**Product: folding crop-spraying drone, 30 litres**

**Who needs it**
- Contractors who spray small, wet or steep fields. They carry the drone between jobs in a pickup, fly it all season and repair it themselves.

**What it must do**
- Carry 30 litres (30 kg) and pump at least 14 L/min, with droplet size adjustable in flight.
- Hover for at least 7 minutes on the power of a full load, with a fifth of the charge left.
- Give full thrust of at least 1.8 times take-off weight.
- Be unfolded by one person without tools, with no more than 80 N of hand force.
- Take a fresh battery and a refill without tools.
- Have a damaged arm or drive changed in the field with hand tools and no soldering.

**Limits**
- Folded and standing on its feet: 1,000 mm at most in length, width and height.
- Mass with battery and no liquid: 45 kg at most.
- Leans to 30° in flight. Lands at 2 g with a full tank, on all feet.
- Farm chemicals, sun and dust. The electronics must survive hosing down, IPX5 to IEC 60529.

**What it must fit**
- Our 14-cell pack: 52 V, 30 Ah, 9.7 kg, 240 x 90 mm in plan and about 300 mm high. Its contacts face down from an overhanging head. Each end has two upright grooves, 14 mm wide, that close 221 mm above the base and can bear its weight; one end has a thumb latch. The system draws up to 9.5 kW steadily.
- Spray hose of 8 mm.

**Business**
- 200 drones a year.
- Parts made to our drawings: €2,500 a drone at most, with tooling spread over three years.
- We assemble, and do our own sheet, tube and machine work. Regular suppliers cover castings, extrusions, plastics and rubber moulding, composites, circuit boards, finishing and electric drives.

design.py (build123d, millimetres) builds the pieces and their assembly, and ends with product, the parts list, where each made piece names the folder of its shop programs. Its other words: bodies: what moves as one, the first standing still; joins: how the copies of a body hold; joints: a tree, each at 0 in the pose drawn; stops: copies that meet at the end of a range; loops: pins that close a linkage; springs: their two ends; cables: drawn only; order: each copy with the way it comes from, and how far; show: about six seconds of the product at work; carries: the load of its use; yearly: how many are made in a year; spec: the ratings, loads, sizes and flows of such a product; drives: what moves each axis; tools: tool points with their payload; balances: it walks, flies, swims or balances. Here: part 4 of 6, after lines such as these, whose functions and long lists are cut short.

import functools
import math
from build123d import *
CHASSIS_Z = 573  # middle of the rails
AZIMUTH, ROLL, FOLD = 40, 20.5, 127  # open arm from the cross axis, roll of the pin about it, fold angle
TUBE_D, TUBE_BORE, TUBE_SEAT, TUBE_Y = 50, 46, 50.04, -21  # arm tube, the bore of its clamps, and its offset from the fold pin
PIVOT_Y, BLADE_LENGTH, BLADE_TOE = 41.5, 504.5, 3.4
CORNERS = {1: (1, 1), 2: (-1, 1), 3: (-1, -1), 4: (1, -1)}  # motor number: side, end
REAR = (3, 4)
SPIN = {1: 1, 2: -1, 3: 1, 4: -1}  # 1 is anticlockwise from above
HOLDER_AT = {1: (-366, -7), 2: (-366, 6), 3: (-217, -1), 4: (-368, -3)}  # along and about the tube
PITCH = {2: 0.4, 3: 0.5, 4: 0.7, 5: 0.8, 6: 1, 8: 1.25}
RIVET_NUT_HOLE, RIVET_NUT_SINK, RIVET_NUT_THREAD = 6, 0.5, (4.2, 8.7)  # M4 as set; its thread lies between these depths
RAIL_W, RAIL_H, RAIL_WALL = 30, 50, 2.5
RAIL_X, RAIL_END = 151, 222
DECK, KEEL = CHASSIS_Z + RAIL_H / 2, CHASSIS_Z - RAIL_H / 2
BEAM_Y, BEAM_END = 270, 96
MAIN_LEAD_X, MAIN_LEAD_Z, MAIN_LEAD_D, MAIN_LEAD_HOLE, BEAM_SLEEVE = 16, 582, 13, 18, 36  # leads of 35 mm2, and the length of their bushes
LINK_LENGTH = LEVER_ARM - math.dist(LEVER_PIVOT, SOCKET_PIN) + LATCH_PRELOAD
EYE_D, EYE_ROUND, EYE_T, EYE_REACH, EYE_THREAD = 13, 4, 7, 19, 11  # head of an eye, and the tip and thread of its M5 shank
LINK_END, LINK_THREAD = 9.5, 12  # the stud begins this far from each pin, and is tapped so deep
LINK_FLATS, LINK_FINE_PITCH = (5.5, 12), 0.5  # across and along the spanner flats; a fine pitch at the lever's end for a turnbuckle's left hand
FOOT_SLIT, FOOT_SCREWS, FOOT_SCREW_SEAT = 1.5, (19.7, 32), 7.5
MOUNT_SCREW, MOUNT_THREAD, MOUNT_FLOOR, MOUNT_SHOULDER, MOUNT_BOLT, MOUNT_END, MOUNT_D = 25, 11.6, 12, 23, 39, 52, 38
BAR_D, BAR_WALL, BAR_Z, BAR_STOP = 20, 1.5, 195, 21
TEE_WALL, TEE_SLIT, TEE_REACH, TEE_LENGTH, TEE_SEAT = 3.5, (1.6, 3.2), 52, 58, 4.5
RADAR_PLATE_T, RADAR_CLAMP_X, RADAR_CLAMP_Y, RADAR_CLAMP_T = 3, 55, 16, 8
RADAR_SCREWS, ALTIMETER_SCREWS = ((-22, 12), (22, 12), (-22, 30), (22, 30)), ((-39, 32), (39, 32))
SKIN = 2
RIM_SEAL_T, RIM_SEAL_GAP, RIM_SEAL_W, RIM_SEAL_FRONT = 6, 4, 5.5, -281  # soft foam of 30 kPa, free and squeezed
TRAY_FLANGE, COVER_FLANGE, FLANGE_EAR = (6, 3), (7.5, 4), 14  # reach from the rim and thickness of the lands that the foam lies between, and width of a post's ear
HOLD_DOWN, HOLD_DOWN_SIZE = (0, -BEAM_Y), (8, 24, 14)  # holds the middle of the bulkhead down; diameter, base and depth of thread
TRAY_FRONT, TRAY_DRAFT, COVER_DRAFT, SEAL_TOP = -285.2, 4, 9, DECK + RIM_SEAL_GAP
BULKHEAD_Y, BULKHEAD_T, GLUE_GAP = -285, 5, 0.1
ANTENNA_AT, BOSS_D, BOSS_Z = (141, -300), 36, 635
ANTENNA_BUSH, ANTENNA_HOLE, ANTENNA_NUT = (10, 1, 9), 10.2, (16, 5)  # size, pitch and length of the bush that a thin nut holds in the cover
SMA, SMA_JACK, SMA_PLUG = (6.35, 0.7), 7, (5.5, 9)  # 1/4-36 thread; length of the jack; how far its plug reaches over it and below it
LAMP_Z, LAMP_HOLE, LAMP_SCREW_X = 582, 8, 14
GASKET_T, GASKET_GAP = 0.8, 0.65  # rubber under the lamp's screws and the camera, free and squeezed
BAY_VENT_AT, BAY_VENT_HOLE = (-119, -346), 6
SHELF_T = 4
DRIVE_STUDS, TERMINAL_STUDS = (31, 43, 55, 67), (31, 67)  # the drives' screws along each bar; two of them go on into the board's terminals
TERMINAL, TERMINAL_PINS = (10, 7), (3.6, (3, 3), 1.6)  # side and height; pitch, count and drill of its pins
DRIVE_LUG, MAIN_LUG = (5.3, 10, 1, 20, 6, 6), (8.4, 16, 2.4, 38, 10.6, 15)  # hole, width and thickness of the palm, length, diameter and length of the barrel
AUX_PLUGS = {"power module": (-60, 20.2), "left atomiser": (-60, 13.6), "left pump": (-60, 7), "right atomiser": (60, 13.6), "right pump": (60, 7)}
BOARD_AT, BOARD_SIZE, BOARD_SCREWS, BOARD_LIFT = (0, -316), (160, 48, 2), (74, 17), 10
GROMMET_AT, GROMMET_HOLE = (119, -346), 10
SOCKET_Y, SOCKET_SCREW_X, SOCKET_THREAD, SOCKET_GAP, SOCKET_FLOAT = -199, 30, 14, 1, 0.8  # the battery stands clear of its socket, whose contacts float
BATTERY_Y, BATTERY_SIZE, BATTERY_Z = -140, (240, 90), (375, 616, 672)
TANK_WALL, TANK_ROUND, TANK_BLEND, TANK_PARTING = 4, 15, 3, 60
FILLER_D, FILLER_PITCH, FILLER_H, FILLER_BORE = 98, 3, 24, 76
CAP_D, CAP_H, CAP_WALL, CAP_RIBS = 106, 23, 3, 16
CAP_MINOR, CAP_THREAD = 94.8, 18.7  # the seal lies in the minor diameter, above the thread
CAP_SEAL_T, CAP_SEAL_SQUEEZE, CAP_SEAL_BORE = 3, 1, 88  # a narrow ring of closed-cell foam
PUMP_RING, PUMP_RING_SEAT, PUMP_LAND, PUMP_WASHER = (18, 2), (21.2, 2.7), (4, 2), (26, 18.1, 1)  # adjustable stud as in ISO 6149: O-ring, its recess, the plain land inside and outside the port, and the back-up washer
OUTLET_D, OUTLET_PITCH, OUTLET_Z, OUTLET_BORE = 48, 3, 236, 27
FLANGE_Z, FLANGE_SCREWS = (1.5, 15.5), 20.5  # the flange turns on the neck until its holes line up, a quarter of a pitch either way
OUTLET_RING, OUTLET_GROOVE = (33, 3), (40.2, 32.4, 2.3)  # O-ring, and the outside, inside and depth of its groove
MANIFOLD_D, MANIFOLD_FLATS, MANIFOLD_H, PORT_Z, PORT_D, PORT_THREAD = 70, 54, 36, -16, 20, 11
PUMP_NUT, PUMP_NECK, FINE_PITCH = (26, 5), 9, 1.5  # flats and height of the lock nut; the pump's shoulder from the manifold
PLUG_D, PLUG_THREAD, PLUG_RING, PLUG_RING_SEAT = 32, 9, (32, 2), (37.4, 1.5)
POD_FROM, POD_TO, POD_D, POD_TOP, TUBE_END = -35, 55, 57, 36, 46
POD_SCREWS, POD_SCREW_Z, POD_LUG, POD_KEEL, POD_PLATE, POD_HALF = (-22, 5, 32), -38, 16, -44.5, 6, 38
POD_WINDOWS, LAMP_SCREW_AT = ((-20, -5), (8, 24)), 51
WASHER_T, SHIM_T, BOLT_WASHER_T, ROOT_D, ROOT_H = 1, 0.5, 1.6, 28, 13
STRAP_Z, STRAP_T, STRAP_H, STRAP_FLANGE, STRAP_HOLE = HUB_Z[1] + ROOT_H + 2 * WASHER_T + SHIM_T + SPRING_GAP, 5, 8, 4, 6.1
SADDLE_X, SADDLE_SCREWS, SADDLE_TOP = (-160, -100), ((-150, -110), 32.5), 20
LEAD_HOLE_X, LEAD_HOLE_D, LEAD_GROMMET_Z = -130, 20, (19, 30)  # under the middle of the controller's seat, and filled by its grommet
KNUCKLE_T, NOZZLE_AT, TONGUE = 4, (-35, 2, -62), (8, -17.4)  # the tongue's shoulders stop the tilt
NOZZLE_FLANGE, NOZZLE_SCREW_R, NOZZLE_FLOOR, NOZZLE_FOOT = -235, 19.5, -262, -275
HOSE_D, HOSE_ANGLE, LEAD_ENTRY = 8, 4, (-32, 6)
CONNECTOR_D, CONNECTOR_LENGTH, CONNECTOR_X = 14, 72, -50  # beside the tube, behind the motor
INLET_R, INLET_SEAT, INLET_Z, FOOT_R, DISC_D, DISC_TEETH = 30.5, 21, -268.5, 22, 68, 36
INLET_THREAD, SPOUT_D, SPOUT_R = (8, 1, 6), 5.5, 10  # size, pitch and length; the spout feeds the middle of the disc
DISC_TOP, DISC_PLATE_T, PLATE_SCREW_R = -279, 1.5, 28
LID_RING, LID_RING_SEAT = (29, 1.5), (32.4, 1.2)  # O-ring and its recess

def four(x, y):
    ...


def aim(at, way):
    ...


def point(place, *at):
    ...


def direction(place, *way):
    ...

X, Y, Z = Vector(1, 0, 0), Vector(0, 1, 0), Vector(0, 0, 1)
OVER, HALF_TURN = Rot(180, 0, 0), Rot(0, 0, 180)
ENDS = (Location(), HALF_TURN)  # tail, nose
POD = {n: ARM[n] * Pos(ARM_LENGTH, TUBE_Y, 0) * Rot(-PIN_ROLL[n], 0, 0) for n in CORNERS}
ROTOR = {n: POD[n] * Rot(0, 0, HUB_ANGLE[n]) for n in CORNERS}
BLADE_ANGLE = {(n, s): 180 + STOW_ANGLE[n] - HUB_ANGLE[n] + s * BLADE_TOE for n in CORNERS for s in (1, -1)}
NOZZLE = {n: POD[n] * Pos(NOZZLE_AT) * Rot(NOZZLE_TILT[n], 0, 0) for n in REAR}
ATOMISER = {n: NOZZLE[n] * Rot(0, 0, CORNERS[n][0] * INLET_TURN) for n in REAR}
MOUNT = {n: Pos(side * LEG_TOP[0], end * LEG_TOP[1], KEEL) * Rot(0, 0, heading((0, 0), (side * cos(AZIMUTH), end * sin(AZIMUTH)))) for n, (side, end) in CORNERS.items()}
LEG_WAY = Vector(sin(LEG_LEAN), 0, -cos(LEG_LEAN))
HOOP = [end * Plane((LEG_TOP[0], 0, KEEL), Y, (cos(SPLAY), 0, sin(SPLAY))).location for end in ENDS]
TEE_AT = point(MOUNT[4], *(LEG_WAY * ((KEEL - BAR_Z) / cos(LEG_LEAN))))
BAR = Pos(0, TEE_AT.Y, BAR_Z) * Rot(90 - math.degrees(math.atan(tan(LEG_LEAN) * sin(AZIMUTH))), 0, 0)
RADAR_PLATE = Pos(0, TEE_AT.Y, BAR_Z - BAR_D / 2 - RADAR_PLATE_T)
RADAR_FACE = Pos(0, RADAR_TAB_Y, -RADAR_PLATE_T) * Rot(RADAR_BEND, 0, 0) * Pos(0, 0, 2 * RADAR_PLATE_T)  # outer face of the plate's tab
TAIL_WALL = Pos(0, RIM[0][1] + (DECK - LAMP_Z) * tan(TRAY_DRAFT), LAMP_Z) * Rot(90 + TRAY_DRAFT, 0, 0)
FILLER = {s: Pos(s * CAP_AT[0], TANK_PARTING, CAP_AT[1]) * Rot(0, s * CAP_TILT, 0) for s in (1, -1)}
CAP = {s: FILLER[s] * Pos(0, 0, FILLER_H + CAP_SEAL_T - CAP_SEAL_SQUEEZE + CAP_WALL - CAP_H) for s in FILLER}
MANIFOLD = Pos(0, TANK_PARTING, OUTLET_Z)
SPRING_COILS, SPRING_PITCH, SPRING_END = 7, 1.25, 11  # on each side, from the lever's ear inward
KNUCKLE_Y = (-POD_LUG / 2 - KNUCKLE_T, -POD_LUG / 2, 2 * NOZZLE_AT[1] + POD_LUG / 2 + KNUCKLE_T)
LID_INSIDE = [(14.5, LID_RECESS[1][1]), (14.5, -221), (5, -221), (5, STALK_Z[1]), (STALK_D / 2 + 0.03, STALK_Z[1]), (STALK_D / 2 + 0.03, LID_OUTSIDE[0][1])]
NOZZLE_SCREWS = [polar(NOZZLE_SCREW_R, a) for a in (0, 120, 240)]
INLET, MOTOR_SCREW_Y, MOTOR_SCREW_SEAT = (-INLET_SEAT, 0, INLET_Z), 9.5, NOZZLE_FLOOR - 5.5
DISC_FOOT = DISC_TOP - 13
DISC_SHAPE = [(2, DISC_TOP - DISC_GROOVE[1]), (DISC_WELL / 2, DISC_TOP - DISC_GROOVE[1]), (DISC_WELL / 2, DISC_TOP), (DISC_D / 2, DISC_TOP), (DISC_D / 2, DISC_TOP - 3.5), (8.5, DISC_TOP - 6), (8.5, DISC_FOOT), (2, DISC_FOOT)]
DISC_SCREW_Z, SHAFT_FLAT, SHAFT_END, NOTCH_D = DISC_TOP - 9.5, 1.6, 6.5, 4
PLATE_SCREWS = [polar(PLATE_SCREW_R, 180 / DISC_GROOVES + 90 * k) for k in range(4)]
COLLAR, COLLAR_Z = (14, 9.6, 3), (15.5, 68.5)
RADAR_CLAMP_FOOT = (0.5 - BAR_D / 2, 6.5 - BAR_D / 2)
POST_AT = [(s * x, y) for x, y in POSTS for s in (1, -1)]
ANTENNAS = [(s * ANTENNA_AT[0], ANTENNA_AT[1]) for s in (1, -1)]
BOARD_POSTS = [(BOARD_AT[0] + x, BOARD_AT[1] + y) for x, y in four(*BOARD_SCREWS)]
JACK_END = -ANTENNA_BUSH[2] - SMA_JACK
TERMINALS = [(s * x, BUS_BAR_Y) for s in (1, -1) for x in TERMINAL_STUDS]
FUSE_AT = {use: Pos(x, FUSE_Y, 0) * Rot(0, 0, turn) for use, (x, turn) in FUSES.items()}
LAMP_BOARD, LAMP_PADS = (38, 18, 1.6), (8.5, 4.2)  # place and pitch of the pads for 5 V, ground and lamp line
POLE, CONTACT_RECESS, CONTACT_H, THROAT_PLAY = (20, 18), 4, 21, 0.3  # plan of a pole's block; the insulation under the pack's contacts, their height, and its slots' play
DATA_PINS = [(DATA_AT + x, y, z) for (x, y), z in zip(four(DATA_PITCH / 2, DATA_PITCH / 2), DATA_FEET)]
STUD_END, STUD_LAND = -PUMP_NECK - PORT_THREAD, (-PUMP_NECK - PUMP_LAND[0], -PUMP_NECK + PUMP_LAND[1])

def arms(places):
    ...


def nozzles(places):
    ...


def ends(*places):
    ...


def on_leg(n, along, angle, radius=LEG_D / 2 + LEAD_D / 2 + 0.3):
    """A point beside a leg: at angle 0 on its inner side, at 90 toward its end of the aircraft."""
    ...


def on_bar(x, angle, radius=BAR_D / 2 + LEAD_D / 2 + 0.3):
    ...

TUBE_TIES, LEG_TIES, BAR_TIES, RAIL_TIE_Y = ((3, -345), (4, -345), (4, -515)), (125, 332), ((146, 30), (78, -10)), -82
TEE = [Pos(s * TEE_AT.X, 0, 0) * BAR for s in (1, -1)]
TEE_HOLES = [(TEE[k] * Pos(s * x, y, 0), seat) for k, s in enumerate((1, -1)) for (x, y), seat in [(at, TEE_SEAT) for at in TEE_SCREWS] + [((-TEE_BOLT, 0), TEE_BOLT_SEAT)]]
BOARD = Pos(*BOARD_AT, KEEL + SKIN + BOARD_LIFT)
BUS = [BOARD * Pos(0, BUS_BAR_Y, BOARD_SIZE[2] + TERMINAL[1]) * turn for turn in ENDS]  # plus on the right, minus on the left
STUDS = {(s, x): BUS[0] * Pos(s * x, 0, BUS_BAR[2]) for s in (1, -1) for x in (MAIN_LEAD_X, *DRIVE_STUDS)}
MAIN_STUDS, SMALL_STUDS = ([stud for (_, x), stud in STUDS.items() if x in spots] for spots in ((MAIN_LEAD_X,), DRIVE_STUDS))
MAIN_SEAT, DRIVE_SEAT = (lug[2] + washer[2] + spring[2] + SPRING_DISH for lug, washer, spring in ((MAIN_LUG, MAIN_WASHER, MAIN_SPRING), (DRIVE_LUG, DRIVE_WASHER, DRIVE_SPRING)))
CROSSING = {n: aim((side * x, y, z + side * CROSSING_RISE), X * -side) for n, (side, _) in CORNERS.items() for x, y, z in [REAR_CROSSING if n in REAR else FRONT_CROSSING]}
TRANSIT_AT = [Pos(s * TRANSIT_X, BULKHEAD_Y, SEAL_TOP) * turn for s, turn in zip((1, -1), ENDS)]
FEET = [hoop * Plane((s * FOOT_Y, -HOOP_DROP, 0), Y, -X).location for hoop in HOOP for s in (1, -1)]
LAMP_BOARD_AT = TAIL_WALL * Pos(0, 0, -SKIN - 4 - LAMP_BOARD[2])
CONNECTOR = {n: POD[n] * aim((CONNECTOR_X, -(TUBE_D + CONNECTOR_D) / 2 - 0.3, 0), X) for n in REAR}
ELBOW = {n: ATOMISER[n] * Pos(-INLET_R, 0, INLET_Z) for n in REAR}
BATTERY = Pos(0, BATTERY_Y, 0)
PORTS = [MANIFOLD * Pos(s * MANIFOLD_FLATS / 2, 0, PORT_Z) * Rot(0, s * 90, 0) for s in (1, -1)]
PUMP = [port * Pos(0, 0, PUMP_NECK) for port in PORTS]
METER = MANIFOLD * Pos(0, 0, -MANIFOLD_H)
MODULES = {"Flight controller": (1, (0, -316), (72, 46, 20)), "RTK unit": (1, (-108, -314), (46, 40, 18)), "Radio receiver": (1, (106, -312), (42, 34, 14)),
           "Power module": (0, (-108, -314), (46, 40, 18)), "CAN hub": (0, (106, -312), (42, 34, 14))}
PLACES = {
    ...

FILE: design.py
    "Blade strap": arms(lambda n: [ROTOR[n] * Pos(0, 0, STRAP_Z)]),
    "Bolt washer": arms(lambda n: [ROTOR[n] * Pos(0, s * PIVOT_Y, STRAP_Z + STRAP_T) for s in (1, -1)]),
    "Blade bolt": arms(lambda n: [ROTOR[n] * Pos(0, s * PIVOT_Y, STRAP_Z + STRAP_T + BOLT_WASHER_T) for s in (1, -1)]),
    "Speed controller": arms(lambda n: [POD[n]]),
    "Controller grommet": arms(lambda n: [POD[n] * Pos(LEAD_HOLE_X, 0, 0)]),
    "Controller saddle": arms(lambda n: [POD[n]]),
    "Saddle screw": arms(lambda n: [POD[n] * Pos(x, s * SADDLE_SCREWS[1], SADDLE_TOP + 6) for x in SADDLE_SCREWS[0] for s in (1, -1)]),
    "Arm lamp": arms(lambda n: [POD[n] * Pos(POD_TO, 0, 0) * Rot(0, 90, 0)]),
    "Arm lens": arms(lambda n: [POD[n] * Pos(POD_TO, 0, 0) * Rot(0, 90, 0)]),
    "Arm lamp screw": arms(lambda n: [POD[n] * aim((LAMP_SCREW_AT, s * POD_D / 2, 0), Y * s) for s in (1, -1)]),
    "Nozzle knuckle": nozzles(lambda n: [POD[n]]),
    "Knuckle screw": nozzles(lambda n: [POD[n] * aim((x, KNUCKLE_Y[0], POD_SCREW_Z), -Y) for x in POD_SCREWS[:2]]),
    "Tilt bolt": nozzles(lambda n: [NOZZLE[n] * aim((-TONGUE[0] / 2, 0, 0), -X)]),
    "Tilt nut": nozzles(lambda n: [NOZZLE[n] * aim((TONGUE[0] / 2 + KNUCKLE_T, 0, 0), X)]),
    "Stalk head": nozzles(lambda n: [NOZZLE[n]]),
    "Lead bush": nozzles(lambda n: [NOZZLE[n] * aim((-11.5, 0, LEAD_ENTRY[0]), X)]),
    "Lid bush": nozzles(lambda n: [NOZZLE[n] * Pos(0, 0, LID_INSIDE[2][1])]),
    "Lead connector": nozzles(lambda n: [CONNECTOR[n]]),
    "Connector tie": nozzles(lambda n: [POD[n] * Plane((CONNECTOR_X, 0, 0), -Y, X).location]),
    "Stalk": nozzles(lambda n: [NOZZLE[n]]),
    "Nozzle lid": nozzles(lambda n: [ATOMISER[n]]),
    "Lid ring": nozzles(lambda n: [NOZZLE[n] * Pos(0, 0, NOZZLE_FLANGE + LID_RING_SEAT[1] / 2)]),
    "Nozzle body": nozzles(lambda n: [ATOMISER[n]]),
    "Nozzle screw": nozzles(lambda n: [ATOMISER[n] * Pos(x, y, NOZZLE_FLANGE + 4) for x, y in NOZZLE_SCREWS]),
    "Atomiser motor": nozzles(lambda n: [ATOMISER[n]]),
    "Atomiser shaft": nozzles(lambda n: [NOZZLE[n]]),
    "Atomiser screw": nozzles(lambda n: [ATOMISER[n] * aim((0, s * MOTOR_SCREW_Y, MOTOR_SCREW_SEAT), -Z) for s in (1, -1)]),
    "Shaft seal": nozzles(lambda n: [NOZZLE[n] * Pos(0, 0, NOZZLE_FOOT)]),
    "Atomiser disc": nozzles(lambda n: [NOZZLE[n]]),
    "Disc screw": nozzles(lambda n: [NOZZLE[n] * aim((x, 0, DISC_SCREW_Z), X * x) * Pos(0, 0, 6) for x in (SHAFT_FLAT, -DISC_SHAPE[0][0])]),
    "Disc nut": nozzles(lambda n: [NOZZLE[n] * aim((0, 0, DISC_FOOT), -Z)]),
    "Atomiser plate": nozzles(lambda n: [NOZZLE[n] * Pos(0, 0, DISC_TOP)]),
    "Plate screw": nozzles(lambda n: [NOZZLE[n] * Pos(x, y, DISC_TOP + DISC_PLATE_T) for x, y in PLATE_SCREWS]),
    "Hose fitting": nozzles(lambda n: [ELBOW[n]]),
    "Hose collar": nozzles(lambda n: [ELBOW[n] * Pos(0, 0, z) for z in COLLAR_Z]),
    "Leg mount": arms(lambda n: [MOUNT[n]]),
    "Leg mount screw": arms(lambda n: [MOUNT[n] * Pos(s * MOUNT_SCREW, 0, RAIL_H) for s in (1, -1)]),
    "Leg bolt": arms(lambda n: [MOUNT[n] * aim(LEG_WAY * MOUNT_BOLT + Y * MOUNT_D / 2, Y)]),
    "Leg nut": arms(lambda n: [MOUNT[n] * aim(LEG_WAY * MOUNT_BOLT - Y * MOUNT_D / 2, -Y)]),
    "Landing hoop": HOOP,
    "Foot": FEET,
    "Foot screw": [foot * aim((FOOT_SCREW_SEAT, FOOT_SCREWS[0], s * FOOT_SCREWS[1]), X) for foot in FEET for s in (1, -1)],
    "Foot nut": [foot * aim((-FOOT_SCREW_SEAT, FOOT_SCREWS[0], s * FOOT_SCREWS[1]), -X) for foot in FEET for s in (1, -1)],
    "Crossbar": ends(BAR),
    "Crossbar tee": ends(TEE[0], TEE[1] * Rot(0, 180, 0)),
    "Tee screw": ends(*[place * Pos(0, 0, seat) for place, seat in TEE_HOLES if seat == TEE_SEAT]),
    "Tee bolt": ends(*[place * Pos(0, 0, seat) for place, seat in TEE_HOLES if seat > TEE_SEAT]),
    "Tee nut": ends(*[place * OVER * Pos(0, 0, seat) for place, seat in TEE_HOLES]),
    "Radar plate": ends(RADAR_PLATE),
    "Radar clamp": ends(*[Pos(s * RADAR_CLAMP_X - RADAR_CLAMP_T / 2, TEE_AT.Y, BAR_Z) * Plane.YZ.location for s in (1, -1)]),
    "Radar clamp screw": ends(*[Pos(x, TEE_AT.Y + y, BAR_Z + RADAR_CLAMP_FOOT[1]) for x, y in four(RADAR_CLAMP_X, RADAR_CLAMP_Y)]),
    "Radar": ends(RADAR_PLATE * RADAR_FACE),
    "Radome": ends(RADAR_PLATE * RADAR_FACE),
    "Radar screw": ends(*[RADAR_PLATE * RADAR_FACE * aim((x, -y, -RADAR_PLATE_T), -Z) for x, y in RADAR_SCREWS]),
    "Height radar": [RADAR_PLATE],
    "Height radar screw": [RADAR_PLATE * Pos(x, y, RADAR_PLATE_T) for x, y in ALTIMETER_SCREWS],
    "Leg tie": [Plane(on_leg(4, along, 0, 0), on_leg(4, along, 0, 1) - on_leg(4, along, 0, 0), direction(MOUNT[4], *LEG_WAY)).location for along in LEG_TIES],
    "Bar tie": [Plane(on_bar(x, angle, 0), on_bar(x, angle, 1) - on_bar(x, angle, 0), X).location for x, angle in BAR_TIES],
    "Rail tie": [Pos(RAIL_X, RAIL_TIE_Y, CHASSIS_Z)],
    "Tray": ends(Location()),
    "Tray flange": ends(Pos(0, 0, DECK - TRAY_FLANGE[1])),
    "Grommet": ends(Pos(*GROMMET_AT, KEEL)),
    "Bay vent": ends(Pos(*BAY_VENT_AT, KEEL)),
    "Tray plug": [HALF_TURN * aim((s * MAIN_LEAD_X, RAIL_W / 2 - BEAM_Y - BEAM_SLEEVE, MAIN_LEAD_Z), Y) for s in (1, -1)],
    "Standoff": ends(*[Pos(x, y, KEEL + SKIN) for x, y in BOARD_POSTS]),
    "Standoff screw": ends(*[aim((x, y, KEEL - SHELF_T), -Z) for x, y in BOARD_POSTS]),
    "Distribution board": [BOARD],
    "Board screw": [BOARD * Pos(x, y, BOARD_SIZE[2]) for x, y in four(*BOARD_SCREWS)],
    "Auxiliary plug": [BOARD * Pos(x, y, BOARD_SIZE[2]) for x, y in AUX_PLUGS.values()],
    "Fuse holder": [BOARD * place * Pos(0, 0, BOARD_SIZE[2]) for place in FUSE_AT.values()],
    "Main terminal": [BOARD * Pos(x, y, BOARD_SIZE[2]) for x, y in TERMINALS],
    "Bus bar": BUS,
    "Main lug": [stud * Rot(0, 0, 90) for stud in MAIN_STUDS],
    "Main lug washer": [stud * Pos(0, 0, MAIN_LUG[2]) for stud in MAIN_STUDS],
    "Main lug spring": [stud * Pos(0, 0, MAIN_SEAT) * OVER for stud in MAIN_STUDS],
    "Main lug screw": [stud * Pos(0, 0, MAIN_SEAT) for stud in MAIN_STUDS],
    "Drive lug": [stud * Rot(0, 0, -90) for stud in SMALL_STUDS],
    "Drive lug washer": [stud * Pos(0, 0, DRIVE_LUG[2]) for stud in SMALL_STUDS],
    "Drive lug spring": [stud * Pos(0, 0, DRIVE_SEAT) * OVER for stud in SMALL_STUDS],
    "Terminal screw": [stud * Pos(0, 0, DRIVE_SEAT) for (_, x), stud in STUDS.items() if x in TERMINAL_STUDS],
    "Drive lug screw": [stud * Pos(0, 0, DRIVE_SEAT) for (_, x), stud in STUDS.items() if x in DRIVE_STUDS and x not in TERMINAL_STUDS],
    "Lead splice": [CROSSING[n] for n in CORNERS if n not in REAR],
    "Lamp board": [LAMP_BOARD_AT],
    "Status lamp": [LAMP_BOARD_AT * Pos(0, 0, LAMP_BOARD[2])],
    "Lamp grommet": [TAIL_WALL * Pos(0, 0, -SKIN)],
    "Lamp spacer": [TAIL_WALL * Pos(s * LAMP_SCREW_X, 0, -SKIN - 4) for s in (1, -1)],
    "Sealing washer": [TAIL_WALL * Pos(s * LAMP_SCREW_X, 0, 0) for s in (1, -1)],
    "Lamp screw": [TAIL_WALL * Pos(s * LAMP_SCREW_X, 0, GASKET_GAP) for s in (1, -1)],
    "Lamp nut": [LAMP_BOARD_AT * aim((s * LAMP_SCREW_X, 0, 0), -Z) for s in (1, -1)],
    "Camera gasket": [HALF_TURN * TAIL_WALL],
    "Camera": [HALF_TURN * TAIL_WALL * Pos(0, 0, GASKET_GAP)],
    "Camera screw": [HALF_TURN * TAIL_WALL * aim((s * LAMP_SCREW_X, 0, -SKIN), -Z) for s in (1, -1)],
    **{name: [ENDS[end] * Pos(*at, KEEL + SKIN)] for name, (end, at, size) in MODULES.items()},
    "Cover post": ends(*[Pos(x, y, 0) for x, y in POST_AT]),
    "Post screw": ends(*[aim((x, y, KEEL), -Z) for x, y in POST_AT]),
    "Cover": ends(Location()),
    "Cover flange": ends(Pos(0, 0, SEAL_TOP)),
    "Flange screw": ends(*[Pos(x, y, SEAL_TOP + COVER_FLANGE[1]) for x, y in POST_AT]),
    "Cover standoff": ends(Pos(*HOLD_DOWN, 0)),
    "Cover screw": ends(aim((*HOLD_DOWN, KEEL - SHELF_T), -Z)),
    "Rim seal": ends(Pos(0, 0, DECK + (RIM_SEAL_GAP - RIM_SEAL_T) / 2)),
    "Bulkhead": ends(Pos(0, BULKHEAD_Y + BULKHEAD_T / 2, SEAL_TOP) * Plane.XZ.location),
    "Tail transit": TRANSIT_AT,
    "Nose transit": [HALF_TURN * place for place in TRANSIT_AT],
    "Antenna": [Pos(x, y, BOSS_Z) for x, y in ANTENNAS],
    "Radio antenna": [HALF_TURN * Pos(x, y, BOSS_Z) for x, y in ANTENNAS],
    "Antenna nut": ends(*[aim((x, y, BOSS_Z - SKIN), -Z) for x, y in ANTENNAS]),
    "Antenna plug": ends(*[Pos(x, y, BOSS_Z + JACK_END) for x, y in ANTENNAS]),
    "Battery socket": [Pos(0, SOCKET_Y, 0)],
    "Battery socket screw": [aim((s * SOCKET_SCREW_X, SOCKET_Y, KEEL - SHELF_T), -Z) for s in (1, -1)],
    "Socket contact": [Pos(s * MAIN_LEAD_X, SOCKET_Y, 0) for s in (1, -1)],
    "Data pin": [Pos(x, SOCKET_Y + y, z) for x, y, z in DATA_PINS],
    "Battery": [BATTERY],
    "Battery contact": [Pos(s * MAIN_LEAD_X, SOCKET_Y, BATTERY_Z[1] + CONTACT_RECESS) for s in (1, -1)],
    "Data contact": [Pos(x, SOCKET_Y + y, BATTERY_Z[1] + CONTACT_RECESS) for x, y, _ in DATA_PINS],
    "Battery handle": [BATTERY],
    "Battery latch": [BATTERY],
    "Tank": [Location()],
    "Filler cap": list(CAP.values()),
    "Cap seal": [place * Pos(0, 0, FILLER_H - CAP_SEAL_SQUEEZE) for place in FILLER.values()],
    "Cap vent": [place * Pos(0, 0, CAP_H) * Rot(0, 0, 20 * s) for s, place in CAP.items()],
    "Manifold": [MANIFOLD],
    "Outlet flange": [MANIFOLD],
    "Manifold screw": [METER * aim((s * FLANGE_SCREWS, -FLANGE_SCREWS, 0), -Z) for s in (1, -1)],
    "Outlet seal": [MANIFOLD * Pos(0, 0, -OUTLET_GROOVE[2] / 2)],
    "Drain plug": [METER],
    "Plug ring": [METER * Pos(0, 0, PLUG_RING_SEAT[1] / 2)],
    "Strainer": [MANIFOLD],
    "Pump": PUMP,
    "Pump seal": [port * Pos(0, 0, -PUMP_RING_SEAT[1] / 2) for port in PORTS],
    "Pump washer": PORTS,
    "Pump nut": [port * Pos(0, 0, PUMP_WASHER[2]) for port in PORTS],
    "Flowmeter": [METER],
    "Flowmeter screw": [METER * aim((s * FLANGE_SCREWS, FLANGE_SCREWS, -3), -Z) for s in (1, -1)],
}


def copies(name, shape):
    return [place * shape for place in PLACES[name]]


def thread(size, at, way, length, male=False, pitch=None):
    return {"male": male, "d": size, "pitch": pitch or PITCH[size], "from": tuple(Vector(at)), "to": tuple(Vector(at) + way * length)}


PACK = "smart lithium battery 14S 51.8 V 30 Ah in a case, with recessed contacts, protection board, current shunt, thermistor, CAN gauge, presence interlock, fuse and switch"
PACK_SOCKET = "anti-spark battery connector with floating blades and 4 signal pins, 60 V, 300 A steady and 650 A for 10 s"
PUMP_UNIT = "brushless impeller pump with magnetic coupling and CAN driver, 54 V 60 W, 8 L/min at 2 bar, with keyed socket and adjustable stud M20 x 1.5"
CONTROLLER = "potted FOC speed controller 18-61 V, 50 A, 150 A peak, CAN, IPX6, with a grommet on its leads"
ARM_TUBE = "carbon fibre tube 50 x 46, 3K twill, cut to length, its ends ground to 50 h9, and drilled"
ANTENNA_THREADS = [thread(ANTENNA_BUSH[0], (0, 0, 0), -Z, ANTENNA_BUSH[2], True, ANTENNA_BUSH[1]), thread(SMA[0], (0, 0, JACK_END), Z, SMA_JACK, True, SMA[1])]

PIECES = {
    "Side rail": {"folder": "side_rail", "material": "aluminium 6061-T6", "finish": "#232327 anodised"},
    "Side rail left": {"folder": "side_rail_left", "material": "aluminium 6061-T6", "finish": "#232327 anodised"},
    "Rail conduit": {"bought": "nylon tube 16 x 14, cut to length", "material": "PA12", "finish": "black plastic", "grams": 22},
    "End beam": {"folder": "end_beam", "material": "aluminium 6061-T6", "finish": "#232327 anodised"},
    "Corner block": {"folder": "corner_block", "material": "aluminium 6061-T6", "finish": "#232327 anodised"},
    "Corner block left": {"folder": "corner_block_left", "material": "aluminium 6061-T6", "finish": "#232327 anodised"},
    "Rail screw": {"bought": "ISO7380 M5x12", "finish": "stainless steel"},
    "Rivet nut": {"bought": "blind rivet nut M4, small countersunk head, grip 0.5-3, stainless", "material": "stainless steel 304", "finish": "stainless steel", "grams": 1.1, "threads": [thread(4, (0, 0, -RIVET_NUT_THREAD[0]), -Z, RIVET_NUT_THREAD[1] - RIVET_NUT_THREAD[0])]},
    "Beam screw": {"bought": "ISO7380 M5x12", "finish": "stainless steel"},
    "Shelf screw": {"bought": "ISO7380 M5x16", "finish": "stainless steel"},
    "Shelf": {"folder": "shelf", "material": "aluminium 5052-H32", "finish": "#232327 anodised"},
    "Nose shelf": {"folder": "nose_shelf", "material": "aluminium 5052-H32", "finish": "#232327 anodised"},
    "Cradle": {"folder": "cradle", "material": "PA6-GF30", "finish": "black plastic"},
    "Cradle liner": {"folder": "cradle_liner", "material": "rubber EPDM", "finish": "black rubber"},
    "Cradle liner front": {"folder": "cradle_liner_front", "material": "rubber EPDM", "finish": "black rubber"},
    "Cradle screw": {"bought": "ISO7380 M4x12", "finish": "stainless steel"},
    "Battery guide": {"folder": "battery_guide", "material": "acetal (POM)", "finish": "black plastic"},

    "Battery guide screw": {"bought": "ISO4762 M4x16", "finish": "stainless steel"},
    "Tank guide": {"folder": "tank_guide", "material": "acetal (POM)", "finish": "black plastic"},
    "Tank guide screw": {"bought": "ISO7380 M4x12", "finish": "stainless steel"},
    "Hinge bracket": {"folder": "hinge_bracket", "material": "aluminium 7075-T6", "finish": "#232327 anodised"},
    "Bracket dowel": {"bought": "ISO2338 4x12", "finish": "stainless steel"},
    "Bracket screw": {"bought": "ISO4762 M6x30 12.9 zinc flake", "finish": "zinc flake steel"},
    "Hinge sleeve": {"bought": "rubber cable bush 15 x 17.6 x 44, EPDM", "material": "rubber EPDM", "finish": "black rubber", "grams": 3.2},
    "Beam sleeve": {"bought": "rubber cable bush 12.7 x 18.6 x 36, EPDM", "material": "rubber EPDM", "finish": "black rubber", "grams": 5.8},
    "Fold pin": {"folder": "fold_pin", "material": "alloy steel 42CrMo4", "finish": "nickel"},
    "Lever pin": {"folder": "lever_pin", "material": "alloy steel 42CrMo4", "finish": "nickel"},
    "Pin washer": {"bought": "large washer 4.3 x 14 x 1, stainless", "material": "stainless steel 304", "finish": "stainless steel", "grams": 1.1},
    "Pin screw": {"bought": "ISO7380 M4x8", "finish": "stainless steel"},
    "Latch lever": {"folder": "latch_lever", "material": "aluminium 6061-T6", "finish": "#232327 anodised"},
    "Lever spring": {"bought": f"double torsion spring 1.2 x 9.6, 2 x {SPRING_COILS} coils, 3.7 N mm a degree, fitted 10 degrees from free, stainless", "material": "stainless spring steel 301", "finish": "stainless steel", "grams": 3, "flexible": True},
    "Link stud": {"folder": "link_stud", "material": "alloy steel 42CrMo4", "finish": "nickel", "threads": [thread(5, (0, 0, LINK_END), Z, LINK_THREAD), thread(5, (0, 0, LINK_LENGTH - LINK_END), -Z, LINK_THREAD, False, LINK_FINE_PITCH)]},
    "Link eye": {"folder": "link_eye", "material": "alloy steel 42CrMo4", "finish": "nickel", "threads": [thread(5, (0, 0, EYE_REACH), -Z, EYE_THREAD, True)]},
    "Link eye fine": {"folder": "link_eye_fine", "material": "alloy steel 42CrMo4", "finish": "nickel", "threads": [thread(5, (0, 0, EYE_REACH), -Z, EYE_THREAD, True, LINK_FINE_PITCH)]},
    "Link pin": {"folder": "link_pin", "material": "alloy steel 42CrMo4", "finish": "nickel"},
    "Arm socket": {"folder": "arm_socket", "material": "aluminium 7075-T6", "finish": "#232327 anodised"},
    "Socket liner": {"folder": "socket_liner", "material": "PA6", "finish": "black plastic"},
    "Hinge bush": {"bought": "wrapped composite bush 10 x 12 x 12", "material": "mild steel strip with sintered bronze and PTFE lining", "finish": "bronze", "grams": 3.1},
    "Link bush": {"bought": "wrapped bronze bush 8 x 10 x 6", "material": "bronze", "finish": "bronze", "grams": 1.5},
    "Socket screw": {"bought": "ISO4762 M4x16", "finish": "stainless steel"},
    "Lever catch": {"folder": "lever_catch", "material": "acetal (POM)", "finish": "black plastic"},
    "Catch screw": {"bought": "ISO7380 M3x8", "finish": "stainless steel"},
    "Cross bolt": {"bought": "ISO4762 M4x65", "finish": "stainless steel"},
    "Cross nut": {"bought": "ISO10511 M4", "finish": "stainless steel"},
    "Arm tube": {"bought": ARM_TUBE + " for a right arm", "material": "carbon fibre composite", "finish": "#232326 plastic", "grams": 295},
    "Arm tube left": {"bought": ARM_TUBE + " for a left arm", "material": "carbon fibre composite", "finish": "#232326 plastic", "grams": 295},
    "Tube tie": {"bought": "cable tie 4.8 x 200, nylon", "material": "PA6", "finish": "black plastic", "grams": 1},
    "Blade holder": {"folder": "blade_holder", "material": "foam", "finish": "#3a383c foam"},
    "Motor mount": {"folder": "motor_mount", "material": "aluminium 6063-T6", "finish": "#232327 anodised"},
    "Mount pin": {"bought": "slotted spring pin ISO 8752 4 x 10, stainless", "material": "stainless spring steel 301", "finish": "blackened steel", "grams": 0.6},
    "Mount screw": {"bought": "ISO4762 M4x16", "finish": "stainless steel"},
    "Motor base": {"folder": "motor_base", "material": "aluminium 6061-T6", "finish": "#232327 anodised"},
    "Base screw": {"bought": "ISO4762 M4x12", "finish": "stainless steel"},
    "Stator": {"bought": "frameless outer-rotor motor 11118, 85 KV, 36 slots, 40 poles, 54 V 2130 W", "material": "electrical steel M270-35A", "finish": "steel", "grams": 390},
    "Winding": {"bought": "frameless outer-rotor motor 11118, 85 KV, 36 slots, 40 poles, 54 V 2130 W", "material": "copper", "finish": "copper", "grams": 260},
    "Bearing outer ring": {"bought": "BEARING 6002, 2RS C3", "material": "bearing steel 100Cr6", "finish": "steel"},
    "Bearing inner ring": {"bought": "BEARING 6002, 2RS C3", "material": "bearing steel 100Cr6", "finish": "steel"},
    "Bearing spacer": {"folder": "bearing_spacer", "material": "stainless steel 303", "finish": "stainless steel"},
    "Rotor shaft": {"folder": "rotor_shaft", "material": "stainless steel 303", "finish": "stainless steel"},
    "Thrust washer": {"bought": "large washer ISO7093 M6, stainless", "material": "stainless steel 304", "finish": "stainless steel", "grams": 2.8},
    "Thrust screw": {"bought": "ISO7380 M6x12", "finish": "stainless steel"},
    "Magnet ring": {"bought": "frameless outer-rotor motor 11118, 85 KV, 36 slots, 40 poles, 54 V 2130 W", "material": "steel and neodymium", "finish": "black paint", "grams": 255},
    "Bell": {"folder": "bell", "material": "aluminium 6061-T6", "finish": "#232327 anodised"},
    "Propeller hub": {"folder": "propeller_hub", "material": "aluminium 7075-T6", "finish": "#232327 anodised"},
    "Hub screw": {"bought": "ISO4762 M5x16", "finish": "blackened steel"},
    "Centre screw": {"bought": "ISO7380 M6x16", "finish": "blackened steel"},
    "Blade": {"bought": "folding propeller blade 43 x 14 inch, anticlockwise", "material": "carbon-filled nylon", "finish": "#38363a plastic", "grams": 146},
    "Blade clockwise": {"bought": "folding propeller blade 43 x 14 inch, clockwise", "material": "carbon-filled nylon", "finish": "#38363a plastic", "grams": 146},
    "Blade bush": {"bought": "wrapped composite bush 10 x 12 x 12", "material": "mild steel strip with sintered bronze and PTFE lining", "finish": "bronze", "grams": 3.1},
    "Blade sleeve": {"folder": "blade_sleeve", "material": "alloy steel 42CrMo4", "finish": "nickel"},
    "Friction washer": {"bought": "PTFE washer 10.2 x 22 x 1", "material": "PTFE", "finish": "black plastic", "grams": 0.7},
    "Blade shim": {"bought": "shim ring DIN 988 10 x 16 x 0.5", "material": "stainless spring steel 301", "finish": "stainless steel", "grams": 0.5},
    "Disc spring": {"bought": "stainless disc spring 20 x 10.2 x 0.5, 1.15 high when free, 210 N as fitted", "material": "stainless spring steel 301", "finish": "stainless steel", "grams": 0.9},
    "Bolt washer": {"bought": "ISO7089 M6", "finish": "stainless steel"},
    "Blade strap": {"folder": "blade_strap", "material": "aluminium 7075-T6", "finish": "#232327 anodised"},
    "Blade bolt": {"bought": "ISO4762 M6x30 12.9 zinc flake", "finish": "zinc flake steel"},
    "Speed controller": {"bought": CONTROLLER, "material": "aluminium", "finish": "#232327 anodised", "grams": 260},
    "Controller grommet": {"bought": CONTROLLER, "material": "rubber EPDM", "finish": "black rubber", "grams": 3.5},
    "Controller saddle": {"folder": "controller_saddle", "material": "aluminium 6063-T6", "finish": "#232327 anodised"},
    "Saddle screw": {"bought": "ISO4762 M3x12", "finish": "stainless steel"},
    "Arm lamp": {"bought": "LED navigation lamp for 50 mm tube, 12 V 1 W", "material": "PC", "finish": "white plastic", "grams": 16, "threads": [thread(3, (0, s * TUBE_D / 2, LAMP_SCREW_AT - POD_TO), -Y * s, 9) for s in (1, -1)]},
    "Arm lens": {"bought": "LED navigation lamp for 50 mm tube, 12 V 1 W", "material": "PC", "finish": "clear", "grams": 14},
    "Arm lamp screw": {"bought": "ISO7380 M3x10", "finish": "stainless steel"},
    "Nozzle knuckle": {"folder": "nozzle_knuckle", "material": "aluminium 7075-T6", "finish": "#c9cbd0 anodised"},
    "Knuckle screw": {"bought": "ISO4762 M4x20", "finish": "stainless steel"},
    "Tilt bolt": {"bought": "ISO7380 M6x20", "finish": "stainless steel"},
    "Tilt nut": {"bought": "ISO7040 M6", "finish": "stainless steel"},
    "Stalk head": {"folder": "stalk_head", "material": "aluminium 6061-T6", "finish": "#232327 anodised"},
    "Lead bush": {"bought": "rubber cable bush 3.7 x 6.6 x 7, EPDM", "material": "rubber EPDM", "finish": "black rubber", "grams": 0.13},
    "Lid bush": {"bought": "rubber cable bush 3.7 x 10.6 x 5, EPDM", "material": "rubber EPDM", "finish": "black rubber", "grams": 0.4},
    "Lead connector": {"bought": "keyed in-line connector, 2 poles of 15 A and 2 for CAN, IP67", "material": "PA6", "finish": "black plastic", "grams": 12},
    "Connector tie": {"bought": "cable tie 4.8 x 200, nylon", "material": "PA6", "finish": "black plastic", "grams": 1},
    "Stalk": {"folder": "stalk", "material": "aluminium 6061-T6", "finish": "#232327 anodised"},
    "Nozzle lid": {"folder": "nozzle_lid", "material": "aluminium 6061-T6", "finish": "#232327 anodised"},
    "Lid ring": {"bought": "ORING 29x1.5", "material": "rubber FKM", "finish": "black rubber"},
    "Nozzle body": {"folder": "nozzle_body", "material": "aluminium 6061-T6", "finish": "#232327 anodised", "threads": [thread(INLET_THREAD[0], INLET, X, INLET_THREAD[2] + 1.5, False, INLET_THREAD[1])]},
    "Nozzle screw": {"bought": "ISO7380 M3x8", "finish": "stainless steel"},
    "Atomiser motor": {"bought": "brushless motor 2836, 54 V 360 W, 20000 rpm, with built-in CAN driver", "material": "aluminium", "finish": "#232327 anodised", "grams": 100, "threads": [thread(3, (0, s * MOTOR_SCREW_Y, NOZZLE_FLOOR), Z, 6) for s in (1, -1)]},
    "Atomiser shaft": {"bought": "brushless motor 2836, 54 V 360 W, 20000 rpm, with built-in CAN driver", "material": "stainless steel 420", "finish": "stainless steel", "grams": 6, "threads": [thread(4, (0, 0, DISC_FOOT - SHAFT_END), Z, SHAFT_END, True)]},
    "Atomiser screw": {"bought": "ISO4762 M3x10", "finish": "stainless steel"},
    "Shaft seal": {"bought": "rotary shaft seal 4 x 10 x 4, FKM", "material": "rubber FKM", "finish": "black rubber", "grams": 0.6},
    "Atomiser disc": {"folder": "atomiser_disc", "material": "acetal (POM)", "finish": "black plastic"},
    "Disc screw": {"bought": "ISO4026 M3x6", "finish": "stainless steel"},
    "Disc nut": {"bought": "ISO10511 M4", "finish": "stainless steel"},
    "Atomiser plate": {"folder": "atomiser_plate", "material": "aluminium 5052-H32", "finish": "#232327 anodised"},
    "Plate screw": {"bought": "ISO4762 M2x5", "finish": "stainless steel"},
    "Hose fitting": {"bought": "angled push-in fitting M8 x 1 with O-ring and 0.2 bar check valve, 8 mm hose", "material": "stainless steel 316 and PBT", "finish": "black plastic", "grams": 20, "threads": [thread(INLET_THREAD[0], (INLET_R - INLET_SEAT, 0, 0), X, INLET_THREAD[2], True, INLET_THREAD[1])]},
    "Hose collar": {"bought": "angled push-in fitting M8 x 1 with O-ring and 0.2 bar check valve, 8 mm hose", "material": "acetal (POM)", "finish": "#2a6fdb plastic", "grams": 0.4},
    "Leg mount": {"folder": "leg_mount", "material": "aluminium 6061-T6", "finish": "#232327 anodised"},
    "Leg mount screw": {"bought": "ISO4762 M6x60", "finish": "stainless steel"},
    "Leg bolt": {"bought": "ISO4762 M5x45", "finish": "stainless steel"},
    "Leg nut": {"bought": "ISO7040 M5", "finish": "stainless steel"},
    "Landing hoop": {"folder": "landing_hoop", "material": "aluminium 6061-T6", "finish": "black paint"},
    "Foot": {"folder": "foot", "material": "rubber EPDM", "finish": "black rubber"},
    "Foot screw": {"bought": "ISO4762 M3x20", "finish": "stainless steel"},
    "Foot nut": {"bought": "ISO10511 M3", "finish": "stainless steel"},
    "Crossbar": {"folder": "crossbar", "material": "aluminium 6061-T6", "finish": "#232327 anodised"},
    "Crossbar tee": {"folder": "crossbar_tee", "material": "PA6-GF30", "finish": "#2c2c30 plastic"},
    "Tee screw": {"bought": "ISO4762 M3x14", "finish": "stainless steel"},
    "Tee bolt": {"bought": "ISO4762 M3x35", "finish": "stainless steel"},
    "Tee nut": {"bought": "ISO10511 M3", "finish": "stainless steel"},
    "Radar plate": {"folder": "radar_plate", "material": "aluminium 5052-H32", "finish": "#232327 anodised"},
    "Radar clamp": {"folder": "radar_clamp", "material": "aluminium 6061-T6", "finish": "#232327 anodised"},
    "Radar clamp screw": {"bought": "ISO4762 M3x10", "finish": "stainless steel"},
    "Radar": {"bought": "24 GHz obstacle radar, CAN, 12 V 2 W", "material": "aluminium", "finish": "#232327 anodised", "grams": 105, "threads": [thread(3, (x, -y, 0), Z, 7) for x, y in RADAR_SCREWS]},
    "Radome": {"bought": "24 GHz obstacle radar, CAN, 12 V 2 W", "material": "PC", "finish": "#c4bfc2 plastic", "grams": 6},
    "Radar screw": {"bought": "ISO7380 M3x8", "finish": "stainless steel"},
    "Height radar": {"bought": "24 GHz height radar, CAN, 12 V 2 W", "material": "aluminium", "finish": "#232327 anodised", "grams": 95, "threads": [thread(3, (x, y, 0), -Z, 7) for x, y in ALTIMETER_SCREWS]},
    "Height radar screw": {"bought": "ISO7380 M3x8", "finish": "stainless steel"},
    "Leg tie": {"bought": "cable tie 3.6 x 140, nylon", "material": "PA6", "finish": "black plastic", "grams": 0.6},
    "Bar tie": {"bought": "cable tie 3.6 x 140, nylon", "material": "PA6", "finish": "black plastic", "grams": 0.6},
    "Rail tie": {"bought": "cable tie 4.8 x 200, nylon", "material": "PA6", "finish": "white plastic", "grams": 1},
    "Tray": {"folder": "tray", "material": "ASA", "finish": "#26252c plastic"},
    "Tray flange": {"folder": "tray_flange", "material": "ASA", "finish": "#26252c plastic"},
    "Grommet": {"bought": "rubber grommet for a 10 mm hole and a 4 mm lead, 2 mm panel", "material": "rubber EPDM", "finish": "black rubber", "grams": 0.7},
    "Bay vent": {"bought": "push-in membrane breather for a 6 mm hole, IP67", "material": "silicone", "finish": "black rubber", "grams": 0.4},
    "Tray plug": {"bought": "rubber plug for an 18 mm hole, 10 long", "material": "rubber EPDM", "finish": "black rubber", "grams": 3},
    "Standoff": {"bought": "hexagon standoff M3 x 10, female-female, brass", "material": "brass C360", "finish": "brass", "grams": 1.7, "threads": [thread(3, (0, 0, 0), Z, BOARD_LIFT)]},
    "Standoff screw": {"bought": "ISO7380 M3x10", "finish": "stainless steel"},
    "Distribution board": {"folder": "distribution_board", "material": "FR4", "finish": "black"},
    "Board screw": {"bought": "ISO7380 M3x6", "finish": "stainless steel"},
    "Auxiliary plug": {"bought": "XT30 socket with its plug, 15 A", "material": "PA6", "finish": "#f0b400 plastic", "grams": 2},
    "Fuse holder": {"bought": "closed shock-safe board fuse holder, upright, 16 A, with a 5 x 20 ceramic fuse", "material": "PA6-GF30 V0", "finish": "black plastic", "grams": 6},
    "Main terminal": {"bought": "board terminal with M5 thread, 9 pins, 10 x 10 x 7", "material": "brass C360", "finish": "tin", "grams": 5, "threads": [thread(5, (0, 0, TERMINAL[1]), -Z, TERMINAL[1])]},
    "Bus bar": {"folder": "bus_bar", "material": "copper", "finish": "tin"},
    "Main lug": {"bought": "bare crimp ring terminal M8, 35 mm2", "material": "copper", "finish": "tin", "grams": 11.1},
    "Main lug washer": {"bought": "ISO7089 M8", "finish": "zinc steel"},
    "Main lug spring": {"bought": "conical contact washer NF E 25-511 Z, 8.2 x 16 x 1.4, 2.4 high when free", "material": "spring steel", "finish": "zinc steel", "grams": 1.6},
    "Main lug screw": {"bought": "ISO4762 M8x16", "finish": "zinc steel"},
    "Drive lug": {"bought": "bare crimp ring terminal DIN 46234, M5, 6 mm2", "material": "copper", "finish": "tin", "grams": 2},
    "Drive lug washer": {"bought": "ISO7089 M5", "finish": "zinc steel"},
    "Drive lug spring": {"bought": "conical contact washer NF E 25-511 Z, 5.1 x 10 x 1, 1.5 high when free", "material": "spring steel", "finish": "zinc steel", "grams": 0.45},
    "Terminal screw": {"bought": "ISO4762 M5x16", "finish": "zinc steel"},
    "Drive lug screw": {"bought": "ISO4762 M5x12", "finish": "zinc steel"},
    "Lead splice": {"bought": "crimp butt connector DIN 46341, 6 mm2, 50 A, insulated by a glue-lined heat-shrink sleeve", "material": "copper", "finish": "black rubber", "grams": 2.5},
    "Lamp board": {"folder": "lamp_board", "material": "FR4", "finish": "green"},
    "Status lamp": {"bought": "addressable RGB LED 5 mm, APA106, 5 V", "material": "PC", "finish": "#ff2a10 plastic", "grams": 0.3},
    "Lamp grommet": {"bought": "rubber grommet for an 8 mm hole and a 5 mm LED, 2 mm panel", "material": "rubber EPDM", "finish": "black rubber", "grams": 0.5},
    "Lamp spacer": {"bought": "nylon spacer 2.2 x 4.5 x 4", "material": "PA6", "finish": "white plastic", "grams": 0.1},
    "Sealing washer": {"bought": "sealing washer 2.1 x 4 x 0.8, EPDM", "material": "rubber EPDM", "finish": "black rubber", "grams": 0.01},
    "Lamp screw": {"bought": "ISO4762 M2x10", "finish": "stainless steel"},
    "Lamp nut": {"bought": "ISO4032 M2", "finish": "stainless steel"},
    "Camera gasket": {"bought": "gasket of the FPV camera, EPDM 0.8", "material": "rubber EPDM", "finish": "black rubber", "grams": 0.6},
    "Camera": {"bought": "FPV camera with two floodlights, 12 V 8 W", "material": "aluminium", "finish": "#232327 anodised", "grams": 85, "threads": [thread(2, (s * LAMP_SCREW_X, 0, 0), Z, 8) for s in (1, -1)]},
    "Camera screw": {"bought": "ISO4762 M2x8", "finish": "stainless steel"},
    "Flight controller": {"bought": "agricultural flight controller with IMU, 5 V 5 W", "material": "aluminium", "finish": "#232327 anodised", "grams": 90},
    "RTK unit": {"bought": "dual-antenna RTK receiver, GNSS L1 and L2, CAN, 12 V 2 W", "material": "aluminium", "finish": "#232327 anodised", "grams": 55},
    "Radio receiver": {"bought": "radio and video link receiver, 2.4 GHz, 12 V 4 W", "material": "aluminium", "finish": "#232327 anodised", "grams": 45},
    "Power module": {"bought": "power module 54 V to 12 V 5 A and 5 V 3 A, fused", "material": "aluminium", "finish": "#232327 anodised", "grams": 60},
    "CAN hub": {"bought": "CAN hub, 12 ports, 12 V", "material": "ABS", "finish": "black plastic", "grams": 30},
    "Cover post": {"folder": "cover_post", "material": "aluminium 6061-T6", "finish": "#232327 anodised"},
    "Post screw": {"bought": "ISO7380 M4x10", "finish": "stainless steel"},
    "Cover": {"folder": "cover", "material": "ASA", "finish": "#e9ebf4 plastic"},
    "Cover flange": {"folder": "cover_flange", "material": "ASA", "finish": "#e9ebf4 plastic"},
    "Flange screw": {"bought": "ISO7380 M4x12", "finish": "stainless steel"},
    "Cover standoff": {"bought": "bond-on standoff M4 x 22 with a 24 mm base, aluminium", "material": "aluminium 6061-T6", "finish": "aluminium", "grams": 4.6, "threads": [thread(4, (0, 0, DECK), Z, HOLD_DOWN_SIZE[2])]},
    "Cover screw": {"bought": "ISO4762 M4x65", "finish": "stainless steel"},
    "Rim seal": {"folder": "rim_seal", "material": "foam", "finish": "#26252c foam"},
    "Bulkhead": {"folder": "bulkhead", "material": "ASA", "finish": "#e9ebf4 plastic"},
    "Tail transit": {"bought": "slit cable transit 70 x 12, 10 ways, soft EPDM", "material": "rubber EPDM", "finish": "black rubber", "grams": 6},
    "Nose transit": {"bought": "slit cable transit 70 x 12, 3 ways, soft EPDM", "material": "rubber EPDM", "finish": "black rubber", "grams": 7},
    "Antenna": {"bought": "active helical GNSS antenna, L1 and L2 (1.56-1.61 and 1.20-1.25 GHz), with M10 x 1 bush and SMA jack", "material": "ASA", "finish": "#e9ebf4 plastic", "grams": 24, "threads": ANTENNA_THREADS},
    "Radio antenna": {"bought": "passive omnidirectional antenna, 2.4-2.5 GHz, 2 W, with M10 x 1 bush and SMA jack", "material": "ASA", "finish": "#e9ebf4 plastic", "grams": 18, "threads": ANTENNA_THREADS},
    "Antenna nut": {"bought": "ISO4035 M10x1", "finish": "stainless steel"},
    "Antenna plug": {"bought": "SMA crimp plug for 2.5 mm coax, 50 ohm", "material": "brass C360", "finish": "brass", "grams": 2.5, "threads": [thread(SMA[0], (0, 0, 0), Z, SMA_PLUG[0], False, SMA[1])]},
    "Socket contact": {"bought": PACK_SOCKET, "material": "copper", "finish": "tin", "grams": 135},
    "Data pin": {"bought": PACK_SOCKET, "material": "brass C360", "finish": "brass", "grams": 1.1},
    "Battery socket": {"bought": PACK_SOCKET, "material": "PA6-GF30 V0", "finish": "black plastic", "grams": 80, "threads": [thread(5, (s * SOCKET_SCREW_X, 0, KEEL), Z, SOCKET_THREAD) for s in (1, -1)]},
    "Battery socket screw": {"bought": "ISO7380 M5x16", "finish": "stainless steel"},
    "Battery": {"bought": PACK, "material": "PC-ABS", "finish": "#dfe0ea plastic", "grams": 9550},
    "Battery contact": {"bought": PACK, "material": "copper", "finish": "tin", "grams": 52},
    "Data contact": {"bought": PACK, "material": "phosphor bronze", "finish": "brass", "grams": 0.9},
    "Battery handle": {"bought": PACK, "material": "TPU", "finish": "black plastic", "grams": 40},
    "Battery latch": {"bought": PACK, "material": "PC-ABS", "finish": "#b9bac2 plastic", "grams": 18},
    "Tank": {"folder": "tank", "material": "HDPE", "finish": "#f0eff5 plastic", "threads": [*[thread(FILLER_D, point(p, 0, 0, FILLER_H), direction(p, 0, 0, -1), 18, True, FILLER_PITCH) for p in FILLER.values()], thread(OUTLET_D, (0, TANK_PARTING, OUTLET_Z), Z, 16, True, OUTLET_PITCH)]},  # its three threads are moulded; they are drawn plain
    "Filler cap": {"folder": "filler_cap", "material": "PP", "finish": "black plastic", "threads": [thread(FILLER_D, (0, 0, 0), Z, CAP_THREAD, False, FILLER_PITCH)]},
    "Cap seal": {"folder": "cap_seal", "material": "foam", "finish": "#26252c foam"},
    "Cap vent": {"bought": "silicone breather valve for a 6 mm hole", "material": "silicone", "finish": "grey rubber", "grams": 1},
    "Manifold": {"folder": "manifold", "material": "acetal (POM)", "finish": "black plastic", "threads": [thread(PLUG_D, (0, 0, -MANIFOLD_H), Z, PLUG_THREAD + 1, False, FINE_PITCH), *[thread(PORT_D, (s * (MANIFOLD_FLATS / 2 - PUMP_RING_SEAT[1]), 0, PORT_Z), -X * s, PORT_THREAD - PUMP_RING_SEAT[1], False, FINE_PITCH) for s in (1, -1)]]},
    "Outlet flange": {"folder": "outlet_flange", "material": "aluminium 6061-T6", "finish": "#232327 anodised", "threads": [thread(OUTLET_D, (0, 0, FLANGE_Z[0]), Z, FLANGE_Z[1] - FLANGE_Z[0], False, OUTLET_PITCH)]},
    "Manifold screw": {"bought": "ISO4762 M4x45", "finish": "stainless steel"},
    "Outlet seal": {"bought": "ORING 33x3", "material": "rubber FKM", "finish": "black rubber"},
    "Drain plug": {"bought": "fluted filter plug M32 x 1.5 with a strainer of 50 mesh", "material": "PP", "finish": "black plastic", "grams": 17, "threads": [thread(PLUG_D, (0, 0, 0), Z, PLUG_THREAD, True, FINE_PITCH)]},
    "Plug ring": {"bought": "ORING 32x2", "material": "rubber FKM", "finish": "black rubber"},
    "Strainer": {"bought": "fluted filter plug M32 x 1.5 with a strainer of 50 mesh", "material": "PP", "finish": "blue plastic", "grams": 8},
    "Pump": {"bought": PUMP_UNIT, "material": "PPS-GF40", "finish": "black plastic", "grams": 380,
             "threads": [thread(PORT_D, (0, 0, STUD_END), Z, STUD_LAND[0] - STUD_END, True, FINE_PITCH), thread(PORT_D, (0, 0, STUD_LAND[1]), Z, -STUD_LAND[1], True, FINE_PITCH)]},
    "Pump nut": {"bought": PUMP_UNIT, "material": "PA6-GF30", "finish": "black plastic", "grams": 2, "threads": [thread(PORT_D, (0, 0, 0), Z, PUMP_NUT[1], False, FINE_PITCH)]},
    "Pump washer": {"bought": PUMP_UNIT, "material": "stainless steel 316", "finish": "stainless steel", "grams": 2.2},
    "Pump seal": {"bought": "ORING 18x2", "material": "rubber FKM", "finish": "black rubber"},
    "Flowmeter": {"bought": "two-channel ultrasonic flowmeter, CAN, 12 V, with keyed socket", "material": "PP-GF30", "finish": "black plastic", "grams": 140},
    "Flowmeter screw": {"bought": "ISO4762 M4x50", "finish": "stainless steel"},
}


def all_of(*pieces):
    return [f"{piece}-{k + 1}" for piece in pieces for k in range(len(PLACES[piece]))]


def share(part, parts, *pieces):
    """The copies that fall to one of several like sub-assemblies."""
    return [f"{piece}-{k + 1}" for piece in pieces for k in range(part * len(PLACES[piece]) // parts, (part + 1) * len(PLACES[piece]) // parts)]


def of_arm(n, *pieces):
    return share(n - 1, 4, *pieces)


def of_nozzle(n, *pieces):
    return share(n - 3, 2, *pieces) if n in REAR else []


def place_of(copy):
    piece, _, number = copy.rpartition("-")
    return PLACES[piece][int(number) - 1]


def mount_screws(n):
    return all_of("Mount screw")[slice(*{1: (0, 3), 2: (3, 6), 3: (6, 7), 4: (7, 8)}[n])]


def tube_ties(n):
    return [f"Tube tie-{k + 1}" for k, (arm, _) in enumerate(TUBE_TIES) if arm == n]


def arm_tube(n):
    return f"Arm tube{'' if CORNERS[n][0] > 0 else ' left'}-{1 + (n in REAR)}"


def cradle_liner(n):
    return f"Cradle liner-{n - 2}" if n in REAR else f"Cradle liner front-{n}"


def blade(n, s):
    return f"{'Blade' if SPIN[n] > 0 else 'Blade clockwise'}-{2 * ((n - 1) // 2) + (1 if s > 0 else 2)}"


def blade_bush(n, s):
    return of_arm(n, "Blade bush")[s < 0]


def blade_name(n, s):
    return f"blade {n}{'a' if s > 0 else 'b'}"


def hinge(name, on, place, axis=(0, 0, 1), **more):
    return {"name": name, "type": "hinge", "on": on, "moves": name, "at": tuple(place.position), "axis": tuple(direction(place, *axis)), **more}


# ---------------------------------------------------------------- how it moves
BODIES, JOINTS, STOPS, LOOPS, DRIVES, SPRINGS = {"frame": []}, [], [], [], [], []
JOINS = [["Status lamp-1", "Lamp board-1", "solder"], ["Tank-1", "Side rail-1", "rests"], ["Tank-1", "Side rail left-1", "rests"]]
JOINS += [[nut, rail, "crimp"] for k, rail in enumerate(all_of("Side rail", "Side rail left")) for nut in share(k, 2, "Rivet nut")]  # set blind with a rivet tool
JOINS += [[sleeve, "End beam-1", "press"] for sleeve in all_of("Beam sleeve")] + [[plug, "Tray-2", "press"] for plug in all_of("Tray plug")]
JOINS += [[f"{corner}-{k}", box, "glue"] for corner, rail in (("Corner block", "Side rail-1"), ("Corner block left", "Side rail left-1")) for k in (1, 2) for box in (rail, f"End beam-{3 - k}")]
JOINS += [[f"{piece}-{k}", f"{on}-{k}", "glue"] for piece, on in (("Rim seal", "Tray"), ("Tray flange", "Tray"), ("Bulkhead", "Cover"), ("Cover flange", "Cover"), ("Cover standoff", "Cover")) for k in (1, 2)]
JOINS += [[f"Rail conduit-{k + 1}", f"{corner}-{end}", "glue"] for k, corner in enumerate(("Corner block", "Corner block left")) for end in (1, 2)]
JOINS += [[transit, f"Rim seal-{k + 1}", "glue"] for k, piece in enumerate(("Tail transit", "Nose transit")) for transit in all_of(piece)]
JOINS += [[antenna, f"Cover-{k // 2 + 1}", "glue"] for k, antenna in enumerate(all_of("Antenna", "Radio antenna"))]  # bedded in sealant, as are the screws in the trays' floors
JOINS += [[plug, "Distribution board-1", "solder"] for plug in all_of("Auxiliary plug", "Fuse holder", "Main terminal")]
JOINS += [[f"{name}-1", f"Tray-{end + 1}", "glue"] for name, (end, _, _) in MODULES.items()]  # stuck on with foam tape, which isn't drawn
JOINS += [[foot, f"Landing hoop-{k // 2 + 1}", "clamp"] for k, foot in enumerate(all_of("Foot"))]
JOINS += [[f"Radar clamp-{k + 1}", f"Crossbar-{k // 2 + 1}", "clamp"] for k in range(4)]
TEES = (["Crossbar tee-1", "Crossbar tee-4"], ["Crossbar tee-2", "Crossbar tee-3"])  # on the right and on the left hoop
JOINS += [[tee, f"Landing hoop-{k + 1}", "clamp"] for k in (0, 1) for tee in TEES[k]]
JOINS += [[tie, "Landing hoop-1", "tie"] for tie in all_of("Leg tie")] + [[tie, "Crossbar-1", "tie"] for tie in all_of("Bar tie")] + [["Rail tie-1", "Side rail-1", "tie"]]
OPEN_BLADE = {(n, s): 180 - 90 * s - angle for (n, s), angle in BLADE_ANGLE.items()}
REAR_OPEN = {f"arm {n}": -FOLD for n in REAR}
# A foam holder is slid to the blades' tips, bent over them and off the tube, and carried away by hand
OFF_TIPS = {n: 462 + HOLDER_AT[n][0] for n in CORNERS}
SET_DOWN = 214
BLADE_OVER = {1: 111, -1: 127}  # past straight, until its trailing or its leading edge meets the hub
ALL_OPEN = {f"arm {n}": -FOLD for n in (*REAR, 1, 2)}
